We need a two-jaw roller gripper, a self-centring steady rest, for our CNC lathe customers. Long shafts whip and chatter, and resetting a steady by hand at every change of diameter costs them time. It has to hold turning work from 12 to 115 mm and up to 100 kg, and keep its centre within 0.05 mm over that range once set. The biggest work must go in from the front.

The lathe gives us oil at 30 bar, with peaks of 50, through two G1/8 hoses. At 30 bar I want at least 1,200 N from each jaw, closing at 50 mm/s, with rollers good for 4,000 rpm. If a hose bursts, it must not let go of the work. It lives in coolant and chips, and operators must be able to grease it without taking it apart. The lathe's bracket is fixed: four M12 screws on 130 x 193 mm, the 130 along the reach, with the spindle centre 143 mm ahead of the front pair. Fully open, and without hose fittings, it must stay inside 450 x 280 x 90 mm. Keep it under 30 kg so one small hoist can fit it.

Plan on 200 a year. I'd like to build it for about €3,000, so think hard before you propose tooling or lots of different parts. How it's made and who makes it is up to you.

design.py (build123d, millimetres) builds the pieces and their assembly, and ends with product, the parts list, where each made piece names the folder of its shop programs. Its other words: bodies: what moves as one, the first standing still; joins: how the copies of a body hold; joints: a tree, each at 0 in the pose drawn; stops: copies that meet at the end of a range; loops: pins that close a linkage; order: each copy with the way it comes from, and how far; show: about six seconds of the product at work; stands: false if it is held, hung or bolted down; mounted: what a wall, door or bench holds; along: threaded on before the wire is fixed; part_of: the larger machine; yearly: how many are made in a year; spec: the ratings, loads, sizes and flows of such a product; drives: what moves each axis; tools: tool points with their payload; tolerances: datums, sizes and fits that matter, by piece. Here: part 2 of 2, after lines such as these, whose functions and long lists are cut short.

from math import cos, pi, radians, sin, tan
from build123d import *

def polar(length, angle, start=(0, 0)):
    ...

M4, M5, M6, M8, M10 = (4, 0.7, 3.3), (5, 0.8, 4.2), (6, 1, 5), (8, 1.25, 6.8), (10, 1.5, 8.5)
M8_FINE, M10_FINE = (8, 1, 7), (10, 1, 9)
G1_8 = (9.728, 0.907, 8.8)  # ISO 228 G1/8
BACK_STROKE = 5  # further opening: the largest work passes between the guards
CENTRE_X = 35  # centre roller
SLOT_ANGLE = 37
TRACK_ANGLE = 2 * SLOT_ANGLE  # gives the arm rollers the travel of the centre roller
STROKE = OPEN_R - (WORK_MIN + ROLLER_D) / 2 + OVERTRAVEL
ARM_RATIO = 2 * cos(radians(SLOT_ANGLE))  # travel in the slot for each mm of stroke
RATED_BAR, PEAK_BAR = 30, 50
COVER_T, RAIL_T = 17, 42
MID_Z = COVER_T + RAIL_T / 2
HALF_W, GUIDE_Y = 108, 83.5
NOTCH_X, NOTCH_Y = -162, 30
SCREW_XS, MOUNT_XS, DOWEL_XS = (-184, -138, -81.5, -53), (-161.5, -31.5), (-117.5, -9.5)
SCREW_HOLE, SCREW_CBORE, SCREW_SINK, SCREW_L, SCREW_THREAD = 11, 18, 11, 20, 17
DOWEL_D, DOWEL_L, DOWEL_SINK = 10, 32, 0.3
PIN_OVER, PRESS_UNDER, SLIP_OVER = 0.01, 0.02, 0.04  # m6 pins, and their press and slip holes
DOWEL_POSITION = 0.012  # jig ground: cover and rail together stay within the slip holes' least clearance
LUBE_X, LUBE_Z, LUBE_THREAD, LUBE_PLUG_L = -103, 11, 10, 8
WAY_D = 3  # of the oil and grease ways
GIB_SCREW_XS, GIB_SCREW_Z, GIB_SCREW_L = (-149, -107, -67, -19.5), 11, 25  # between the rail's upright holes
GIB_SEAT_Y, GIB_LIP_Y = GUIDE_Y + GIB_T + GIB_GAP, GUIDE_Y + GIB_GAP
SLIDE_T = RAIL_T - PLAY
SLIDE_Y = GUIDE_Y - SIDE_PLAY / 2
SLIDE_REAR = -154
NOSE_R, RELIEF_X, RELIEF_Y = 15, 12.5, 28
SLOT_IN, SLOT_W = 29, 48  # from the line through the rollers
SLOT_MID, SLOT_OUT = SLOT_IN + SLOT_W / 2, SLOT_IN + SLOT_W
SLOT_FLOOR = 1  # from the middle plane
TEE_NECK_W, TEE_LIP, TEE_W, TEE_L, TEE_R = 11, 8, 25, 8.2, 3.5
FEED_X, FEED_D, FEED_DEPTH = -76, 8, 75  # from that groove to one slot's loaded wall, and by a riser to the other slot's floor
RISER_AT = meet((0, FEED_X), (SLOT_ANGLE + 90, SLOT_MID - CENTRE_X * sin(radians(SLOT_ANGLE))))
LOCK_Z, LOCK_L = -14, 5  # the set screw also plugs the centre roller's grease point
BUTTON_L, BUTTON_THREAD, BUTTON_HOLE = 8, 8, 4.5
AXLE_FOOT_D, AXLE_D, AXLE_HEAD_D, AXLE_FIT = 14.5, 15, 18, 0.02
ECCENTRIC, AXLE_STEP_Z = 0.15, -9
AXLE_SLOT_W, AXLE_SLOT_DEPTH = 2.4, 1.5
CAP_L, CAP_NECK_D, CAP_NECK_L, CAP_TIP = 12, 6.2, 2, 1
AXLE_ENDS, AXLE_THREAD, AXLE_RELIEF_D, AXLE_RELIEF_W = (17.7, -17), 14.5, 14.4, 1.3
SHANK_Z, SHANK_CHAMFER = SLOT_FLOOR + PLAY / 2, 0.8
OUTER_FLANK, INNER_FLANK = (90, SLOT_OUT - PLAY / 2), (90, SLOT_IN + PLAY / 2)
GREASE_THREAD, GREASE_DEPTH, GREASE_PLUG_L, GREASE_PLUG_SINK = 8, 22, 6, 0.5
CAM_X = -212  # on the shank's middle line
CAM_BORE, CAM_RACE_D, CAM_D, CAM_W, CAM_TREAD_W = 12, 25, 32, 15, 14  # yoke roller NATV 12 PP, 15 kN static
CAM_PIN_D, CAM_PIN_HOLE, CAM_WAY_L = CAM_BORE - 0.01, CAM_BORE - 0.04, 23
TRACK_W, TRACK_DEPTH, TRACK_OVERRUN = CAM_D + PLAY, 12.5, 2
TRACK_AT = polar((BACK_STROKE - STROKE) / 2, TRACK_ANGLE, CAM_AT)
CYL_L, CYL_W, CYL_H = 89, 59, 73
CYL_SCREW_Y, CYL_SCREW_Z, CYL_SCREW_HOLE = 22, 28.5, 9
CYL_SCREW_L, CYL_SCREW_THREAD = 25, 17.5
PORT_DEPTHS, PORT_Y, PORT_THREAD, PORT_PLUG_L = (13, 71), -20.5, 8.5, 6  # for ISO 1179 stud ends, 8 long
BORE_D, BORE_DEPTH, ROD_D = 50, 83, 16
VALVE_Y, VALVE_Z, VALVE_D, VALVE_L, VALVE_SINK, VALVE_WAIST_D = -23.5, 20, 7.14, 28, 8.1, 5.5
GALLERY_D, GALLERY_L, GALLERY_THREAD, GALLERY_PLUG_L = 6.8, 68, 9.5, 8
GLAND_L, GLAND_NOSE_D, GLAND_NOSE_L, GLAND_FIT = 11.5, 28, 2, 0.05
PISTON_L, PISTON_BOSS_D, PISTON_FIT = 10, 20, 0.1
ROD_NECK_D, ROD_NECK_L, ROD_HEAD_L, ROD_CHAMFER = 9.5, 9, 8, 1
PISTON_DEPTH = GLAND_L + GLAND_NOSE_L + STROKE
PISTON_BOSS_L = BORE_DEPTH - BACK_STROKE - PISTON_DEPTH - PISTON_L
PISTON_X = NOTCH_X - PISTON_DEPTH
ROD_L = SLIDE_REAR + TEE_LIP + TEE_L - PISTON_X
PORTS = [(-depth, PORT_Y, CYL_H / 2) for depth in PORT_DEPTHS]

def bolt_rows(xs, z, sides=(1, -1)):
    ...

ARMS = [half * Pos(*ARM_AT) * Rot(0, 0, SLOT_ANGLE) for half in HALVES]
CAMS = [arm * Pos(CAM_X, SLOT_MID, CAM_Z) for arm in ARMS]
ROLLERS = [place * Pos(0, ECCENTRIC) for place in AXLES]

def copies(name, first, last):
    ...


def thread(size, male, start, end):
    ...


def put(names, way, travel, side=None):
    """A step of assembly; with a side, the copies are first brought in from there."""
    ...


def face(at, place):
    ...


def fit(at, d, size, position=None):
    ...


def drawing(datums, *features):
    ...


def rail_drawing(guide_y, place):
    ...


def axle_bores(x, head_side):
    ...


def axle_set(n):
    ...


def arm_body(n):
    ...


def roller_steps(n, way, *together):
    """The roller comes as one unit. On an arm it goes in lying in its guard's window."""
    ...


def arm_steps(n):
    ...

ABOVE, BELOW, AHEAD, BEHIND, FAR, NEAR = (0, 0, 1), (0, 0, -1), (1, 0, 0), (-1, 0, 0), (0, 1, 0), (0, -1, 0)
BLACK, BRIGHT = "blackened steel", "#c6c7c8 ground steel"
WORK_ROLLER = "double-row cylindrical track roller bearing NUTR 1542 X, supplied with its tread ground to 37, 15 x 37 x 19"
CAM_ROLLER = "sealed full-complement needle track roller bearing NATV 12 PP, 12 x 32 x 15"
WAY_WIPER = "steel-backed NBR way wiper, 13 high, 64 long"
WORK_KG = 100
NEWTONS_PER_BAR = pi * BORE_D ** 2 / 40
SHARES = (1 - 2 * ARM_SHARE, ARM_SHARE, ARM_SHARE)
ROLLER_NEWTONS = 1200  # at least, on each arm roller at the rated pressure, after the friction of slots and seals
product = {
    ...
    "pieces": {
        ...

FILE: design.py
        "Slide": {"folder": "slide", "material": "case-hardening steel 16MnCr5", "finish": BRIGHT},
        "Arm": {"folder": "arm", "material": "case-hardening steel 16MnCr5", "finish": BRIGHT},
        "Roller guard": {"folder": "roller_guard", "material": "steel C45", "finish": BLACK},
        "Cylinder": {"folder": "cylinder", "material": "steel C45", "finish": BLACK},
        "Gland": {"folder": "gland", "material": "phosphor bronze", "finish": "bronze"},
        "Piston": {"folder": "piston", "material": "alloy steel 42CrMo4", "finish": "chrome"},
        "Axle": {"folder": "axle", "material": "alloy steel 42CrMo4", "finish": BRIGHT,
                 "threads": [thread(M8, False, z, z - s * AXLE_THREAD) for z, s in zip(AXLE_ENDS, (1, -1))]},
        "Cam pin": {"folder": "cam_pin", "material": "alloy steel 42CrMo4", "finish": BRIGHT},
        "Axle cap": {"folder": "axle_cap", "material": "alloy steel 42CrMo4", "finish": BLACK, "threads": [thread(M8, True, -CAP_NECK_L, -CAP_L)]},
        "Warning plate": {"folder": "warning_plate", "material": "aluminium 5052-H32", "finish": "#ecdc48 paint"},
        "Pressure tag": {"folder": "pressure_tag", "material": "aluminium 5052-H32", "finish": "#ee6a66 paint"},
        "Piston seal": {"bought": "ORING 45x2.5", "material": "rubber NBR"},
        "Rod seal": {"bought": "ORING 16x2.5", "material": "rubber NBR"},
        "Gland seal": {"bought": "ORING 48x2", "material": "rubber NBR"},
        "Safety valve": {"bought": "miniature pilot-operated check valve insert with one press band, 0.281 inch, pilot ratio 3:1, 210 bar", "material": "stainless steel 304", "finish": "stainless steel", "grams": 6},
        "Gallery plug": {"bought": "hexagon socket pipe plug DIN 906 M8x1 with sealant", "material": "steel C45", "finish": "zinc steel", "grams": 2.5,
                         "threads": [thread(M8_FINE, True, 0, -GALLERY_PLUG_L)]},
        "Roller inner ring": {"bought": WORK_ROLLER, "material": "bearing steel 100Cr6", "finish": BRIGHT, "grams": 20},
        "Roller outer ring": {"bought": WORK_ROLLER, "material": "bearing steel 100Cr6", "finish": BRIGHT, "grams": 95},
        "Cam inner ring": {"bought": CAM_ROLLER, "material": "bearing steel 100Cr6", "finish": BRIGHT, "grams": 38},
        "Cam roller": {"bought": CAM_ROLLER, "material": "bearing steel 100Cr6", "finish": BRIGHT, "grams": 34},
        "Gib bush": {"bought": "press-fit drill bush DIN 179 A 3 x 8", "material": "case-hardening steel 16MnCr5", "finish": BRIGHT, "grams": 1.3},
        "Gib screw": {"bought": f"ISO4026 M6x{GIB_SCREW_L}", "finish": BLACK},
        "Gib nut": {"bought": "ISO4035 M6", "finish": BLACK},
        "Wiper back": {"bought": WAY_WIPER, "material": "stainless steel 304", "finish": "stainless steel", "grams": 10},
        "Wiper lip": {"bought": WAY_WIPER, "material": "rubber NBR", "finish": "black rubber", "grams": 1},
        "Wiper screw": {"bought": f"ISO7380 M4x{BUTTON_L} with thread lock patch", "finish": BLACK},
        "Guard screw": {"bought": f"ISO7380 M4x{BUTTON_L} with thread lock patch", "finish": BLACK},
        "Cover screw": {"bought": f"ISO4762 M10x{SCREW_L} with thread lock patch", "finish": BLACK},
        "Cylinder screw": {"bought": f"ISO4762 M8x{CYL_SCREW_L} with thread lock patch", "finish": BLACK},
        "Pull dowel": {"bought": "pull dowel pin ISO 8735 10 m6 x 32", "material": "bearing steel 100Cr6", "finish": BRIGHT, "grams": 17},
        "Lube plug": {"bought": "hexagon socket pipe plug DIN 906 M10x1", "material": "steel C45", "finish": "zinc steel", "grams": 4,
                      "threads": [thread(M10_FINE, True, 0, -LUBE_PLUG_L)]},
        "Grease plug": {"bought": f"ISO4026 M6x{GREASE_PLUG_L} with thread lock patch", "finish": BLACK},
        "Axle set screw": {"bought": f"ISO4026 M5x{LOCK_L} with thread lock patch", "finish": BLACK},
        "Drive rivet": {"bought": "round head grooved pin ISO 8746 2 x 4", "material": "cold-heading steel C10C", "finish": "zinc steel", "grams": 0.2},
        "Port plug": {"bought": "threaded shipping plug G1/8", "material": "LDPE", "finish": "#e8261e plastic", "grams": 1,
                      "threads": [thread(G1_8, True, 0, -PORT_PLUG_L)]},
    },
    "bodies": {
        "frame": ["Cover-2"],
        "slide": ["Slide-1", "Piston-1", "Piston seal-1", "Axle set screw-1", *axle_set(1),
                  *copies("Wiper back", 1, 2), *copies("Wiper lip", 1, 2), *copies("Wiper screw", 1, 4)],
        "upper arm": arm_body(1),
        "lower arm": arm_body(2),
        "centre roller": ["Roller outer ring-1"],
        "upper roller": ["Roller outer ring-2"],
        "lower roller": ["Roller outer ring-3"],
        "upper cam roller": ["Cam roller-1"],
        "lower cam roller": ["Cam roller-2"],
    },
    "joins": [
        ["Safety valve-1", "Cylinder-1", "press"],
        ["Gib bush-1", "Gib rail-1", "press"],
        *[[f"Axle cap-{n}", f"Axle-{(n + 1) // 2}", "glue"] for n in range(1, 7)],  # screwed, with removable thread lock
        *[[f"Cam pin-{n}", f"Arm-{n}", "press"] for n in (1, 2)],
        *[[f"Pull dowel-{n}", "Rail-1" if 3 <= n <= 6 else "Gib rail-1", "press"] for n in range(1, 9)],
        *[[name, "Rail-1", "press"] for name in copies("Drive rivet", 1, 4)],
        *[[name, "Cylinder-1", "press"] for name in copies("Drive rivet", 5, 6)],
    ],
    "joints": [
        {"name": "stroke", "type": "slide", "on": "frame", "moves": "slide", "at": [PISTON_X, 0, MID_Z], "axis": AHEAD, "range": [-BACK_STROKE, STROKE]},
        *[{"name": name, "type": "slide", "on": "slide", "moves": name, "at": list((place * Pos(CAM_X, SLOT_MID, SLIDE_T / 4)).position),
           "axis": list(place.x_axis.direction), "range": [-ARM_RATIO * STROKE, ARM_RATIO * BACK_STROKE]} for name, place in zip(("upper arm", "lower arm"), ARMS)],
        *[{"name": name, "type": "hinge", "on": on, "moves": name, "at": list(place.position), "axis": ABOVE}
          for name, on, place in zip(("centre roller", "upper roller", "lower roller", "upper cam roller", "lower cam roller"),
                                     ("slide", "upper arm", "lower arm", "upper arm", "lower arm"), ROLLERS + CAMS)],
    ],
    "loops": [{"between": ["frame", name], "type": "slot", "at": list(place.position), "axis": ABOVE, "along": [*polar(1, s * TRACK_ANGLE), 0]}
              for name, place, s in zip(("upper cam roller", "lower cam roller"), CAMS, (1, -1))],
    "stops": [{"joint": "stroke", "at": -BACK_STROKE, "between": ["Piston-1", "Cylinder-1"]},
              {"joint": "stroke", "at": STROKE, "between": ["Piston-1", "Gland-1"]}],
    # Supply: oil from the lathe's four-way valve, by hoses in place of the shipping plugs; the rear port closes through the safety valve, the front port opens. There are no electrics.
    # Grease: each rail's port feeds a side of the slide, an arm slot and a cam roller; each work roller has its own plugged point, in its arm or in the nose.
    "drives": [{"joint": "stroke", "by": ["Cylinder-1", "Piston-1"], "rated": round(RATED_BAR * NEWTONS_PER_BAR), "peak": round(PEAK_BAR * NEWTONS_PER_BAR), "speed": 50}],
    "tools": [{"on": "Slide-1", "at": [CENTRE_X + NOSE_R, 0, MID_Z], "payload_kg": WORK_KG}],
    "order": [
        # Built with the jaws shut, where each arm's weight lies over its slot, and at first upside down on a flat bench
        {"group": "slide", "steps": [{"put": ["Slide-1"]}, *roller_steps(1, AHEAD), put("Axle set screw-1", AHEAD, 15)]},
        {"put": ["@slide"]},
        {"group": "lower arm", "steps": arm_steps(2)},
        put("@lower arm", BELOW, 70),
        put("Rail-1", NEAR, 60),
        {"group": "gib rail", "steps": [{"put": ["Gib rail-1"]}, put("Gib bush-1", NEAR, 15), put("Gib-1", NEAR, 15)]},
        put("@gib rail", FAR, 60),
        put("Cover-2", BELOW, 30),
        put(copies("Pull dowel", 5, 8), BELOW, 40),
        put(copies("Cover screw", 9, 16), BELOW, 40),
        # The gib pinches the slide while the unit is turned over; its play is set and locked once the housing is shut
        put(copies("Gib screw", 1, 8), FAR, 30),
        # The O-rings are stretched or folded into their grooves
        {"group": "piston", "steps": [{"put": ["Piston-1"]}, put("Piston seal-1", BEHIND, 15)]},
        {"group": "gland", "steps": [{"put": ["Gland-1"]}, put("Rod seal-1", BEHIND, 15), put("Gland seal-1", BEHIND, 15)]},
        {"group": "cylinder", "steps": [{"put": ["Cylinder-1"]}, put("Pressure tag-1", ABOVE, 10), put(copies("Drive rivet", 5, 6), ABOVE, 10),
                                        put("Safety valve-1", BEHIND, 45), put("Gallery plug-1", BEHIND, 15), put("@piston", AHEAD, 90), put("@gland", AHEAD, 45)]},
        put("@cylinder", ABOVE, 80),
        put("Cylinder screw-2", BEHIND, 28, BELOW),
        {"group": "upper arm", "steps": arm_steps(1)},
        put("@upper arm", ABOVE, 70),
        put("Cover-1", ABOVE, 30),
        put(copies("Pull dowel", 1, 4), ABOVE, 40),
        put(copies("Cover screw", 1, 8), ABOVE, 40),
        put("Cylinder screw-1", BEHIND, 28, ABOVE),
        put(copies("Gib nut", 1, 8), FAR, 15),
        *[put([f"Wiper back-{n}", f"Wiper lip-{n}"], AHEAD, 3, side) for n, side in ((1, BELOW), (2, ABOVE))],
        put(copies("Wiper screw", 1, 2), AHEAD, 12, BELOW),
        put(copies("Wiper screw", 3, 4), AHEAD, 12, ABOVE),
        put("Warning plate-1", NEAR, 10),
        put(copies("Drive rivet", 1, 4), NEAR, 10),
        put("Lube plug-1", FAR, 15),
        put("Lube plug-2", NEAR, 15),
        put(copies("Port plug", 1, 2), ABOVE, 15),
    ],
    "show": [
        {"move": {"stroke": STROKE / 2}, "seconds": 1},
        {"move": {"centre roller": 720, "upper roller": 720, "lower roller": 720}, "seconds": 1.5, "steady": True},
        {"move": {"stroke": STROKE}, "seconds": 1},
        {"move": {"centre roller": 1080, "upper roller": 1080, "lower roller": 1080}, "seconds": 1, "steady": True},
        {"move": {"stroke": -BACK_STROKE}, "seconds": 1.5},
    ],
    # The running fits, and the sizes that place the rollers: what these leave of the centre's error, the eccentric axles take out
    "tolerances": {
        "Cover": drawing([(0, 0, 0), *bolt_rows(DOWEL_XS, COVER_T / 2, [1])], face((NOTCH_X, 0, COVER_T / 2), 0.05),
                         *[fit(at, DOWEL_D + SLIP_OVER, "H6", DOWEL_POSITION) for at in bolt_rows(DOWEL_XS, COVER_T / 2)],
                         *[face((*polar(s * TRACK_W / 2, TRACK_ANGLE + 90, TRACK_AT), TRACK_DEPTH / 2), 0.01) for s in (1, -1)]),
        "Rail": rail_drawing(GUIDE_Y, 0.01),
        "Gib rail": rail_drawing(GIB_SEAT_Y, 0.1),
        "Slide": drawing([(FEED_X, -SLIDE_Y, 0), (0, 0, -SLIDE_T / 2), (CENTRE_X, 0, -LOCK_Z)], *axle_bores(CENTRE_X, 1),
                         face((0, 0, SLIDE_T / 2), 0.01), face((FEED_X, SLIDE_Y, 0), 0.01), face((SLIDE_REAR + TEE_LIP + TEE_L, 0, 0), 0.05),
                         *[face((RISER_AT[0] + FEED_D, s * RISER_AT[1], s * SLOT_FLOOR), 0.01) for s in (1, -1)],
                         *[face((x, s * y, s * SLIDE_T / 2 - s * WAY_D), 0.01) for s in (1, -1) for k in (1, -1) for x, y in [polar(k * SLOT_W / 2, SLOT_ANGLE + 90, RISER_AT)]]),
        "Arm": drawing([(CAM_X / 2, SLOT_MID, SLIDE_T / 2), (CAM_X / 2, OUTER_FLANK[1], LUBE_Z), (0, 0, LOCK_Z)], *axle_bores(0, -1),
                       face((CAM_X / 2, SLOT_MID, SHANK_Z), 0.01), face((CAM_X / 2, INNER_FLANK[1], LUBE_Z), 0.01), fit((CAM_X, SLOT_MID, LUBE_Z), CAM_PIN_HOLE, "H6", 0.02)),
        "Axle": drawing([((AXLE_HEAD_D - AXLE_FIT) / 2, 0, -LOCK_Z)], *[fit((0, y, z), d - AXLE_FIT, "js6") for d, y, z in ((AXLE_FOOT_D, 0, LOCK_Z + AXLE_SLOT_W), (AXLE_D, ECCENTRIC, AXLE_SLOT_W), (AXLE_HEAD_D, 0, -LOCK_Z))]),
        "Cam pin": drawing([(CAM_PIN_D / 2, 0, -CAM_W)], fit((0, 0, -CAM_W), CAM_PIN_D, "js5")),
        "Cylinder": drawing([(0, 0, CYL_SCREW_Z + WAY_D)], fit((-BORE_DEPTH / 2, 0, 0), BORE_D, "H7") | {"ra": 0.4}, face((-BORE_DEPTH, 0, 0), 0.1),
                            fit((VALVE_L - CYL_L, VALVE_Y, VALVE_Z), VALVE_D - PRESS_UNDER, "H6")),
        "Piston": drawing([(ROD_D / 4, 0, ROD_L)], face((ROD_D, 0, 0), 0.05), face((0, 0, -PISTON_L - PISTON_BOSS_L), 0.05),
                          fit((0, 0, ROD_L / 2), ROD_D - PISTON_FIT, "h6"), fit((0, 0, -ROD_CHAMFER), BORE_D - PISTON_FIT, "h6")),
        "Gland": drawing([(BORE_D / 2, 0, 0)], face((GLAND_L, 0, -GLAND_L - GLAND_NOSE_L), 0.05), fit((0, 0, 0), ROD_D, "H7")),
    },
    "part_of": "CNC lathe",
    "stands": False,
    "mounted": ["Cover-2"],
    "spec": {
        "grams": 27000,
        "size": [405, 240, 82],
        "mates": [["Cylinder-1", "G1/8"]],
        "rpm": 4000,  # of the rollers
        # The grip acts toward the work's centre, and is stated here along the arm's slide
        "work": [{"drive": "stroke", "by": "fluid", "out": "upper arm", "travel": round(ARM_RATIO * (BACK_STROKE + STROKE)), "newtons": ROLLER_NEWTONS, "rated": round(RATED_BAR * NEWTONS_PER_BAR)}],
        "loads": [{"in": "Cylinder-1", "bar": PEAK_BAR},
                  *[{"on": f"Roller outer ring-{n}", "newtons": round(PEAK_BAR * NEWTONS_PER_BAR * share + 9.81 * WORK_KG), "way": [*polar(1, angle), 0], "at": list(place.position)}
                    for n, (place, share, angle) in enumerate(zip(ROLLERS, SHARES, (180, TRACK_ANGLE, -TRACK_ANGLE)), 1)]],
        "flows": [{"of": "oil", "bar": PEAK_BAR, "in": [NOTCH_X + x, y, MID_Z + z - PORT_THREAD], "out": [NOTCH_X - depth, 0, MID_Z - (BORE_D + GLAND_NOSE_D) / 4], "bore": 2}
                  for (x, y, z), depth in zip(PORTS, (PISTON_DEPTH - 5, BORE_DEPTH - PISTON_BOSS_L / 2))],
    },
}
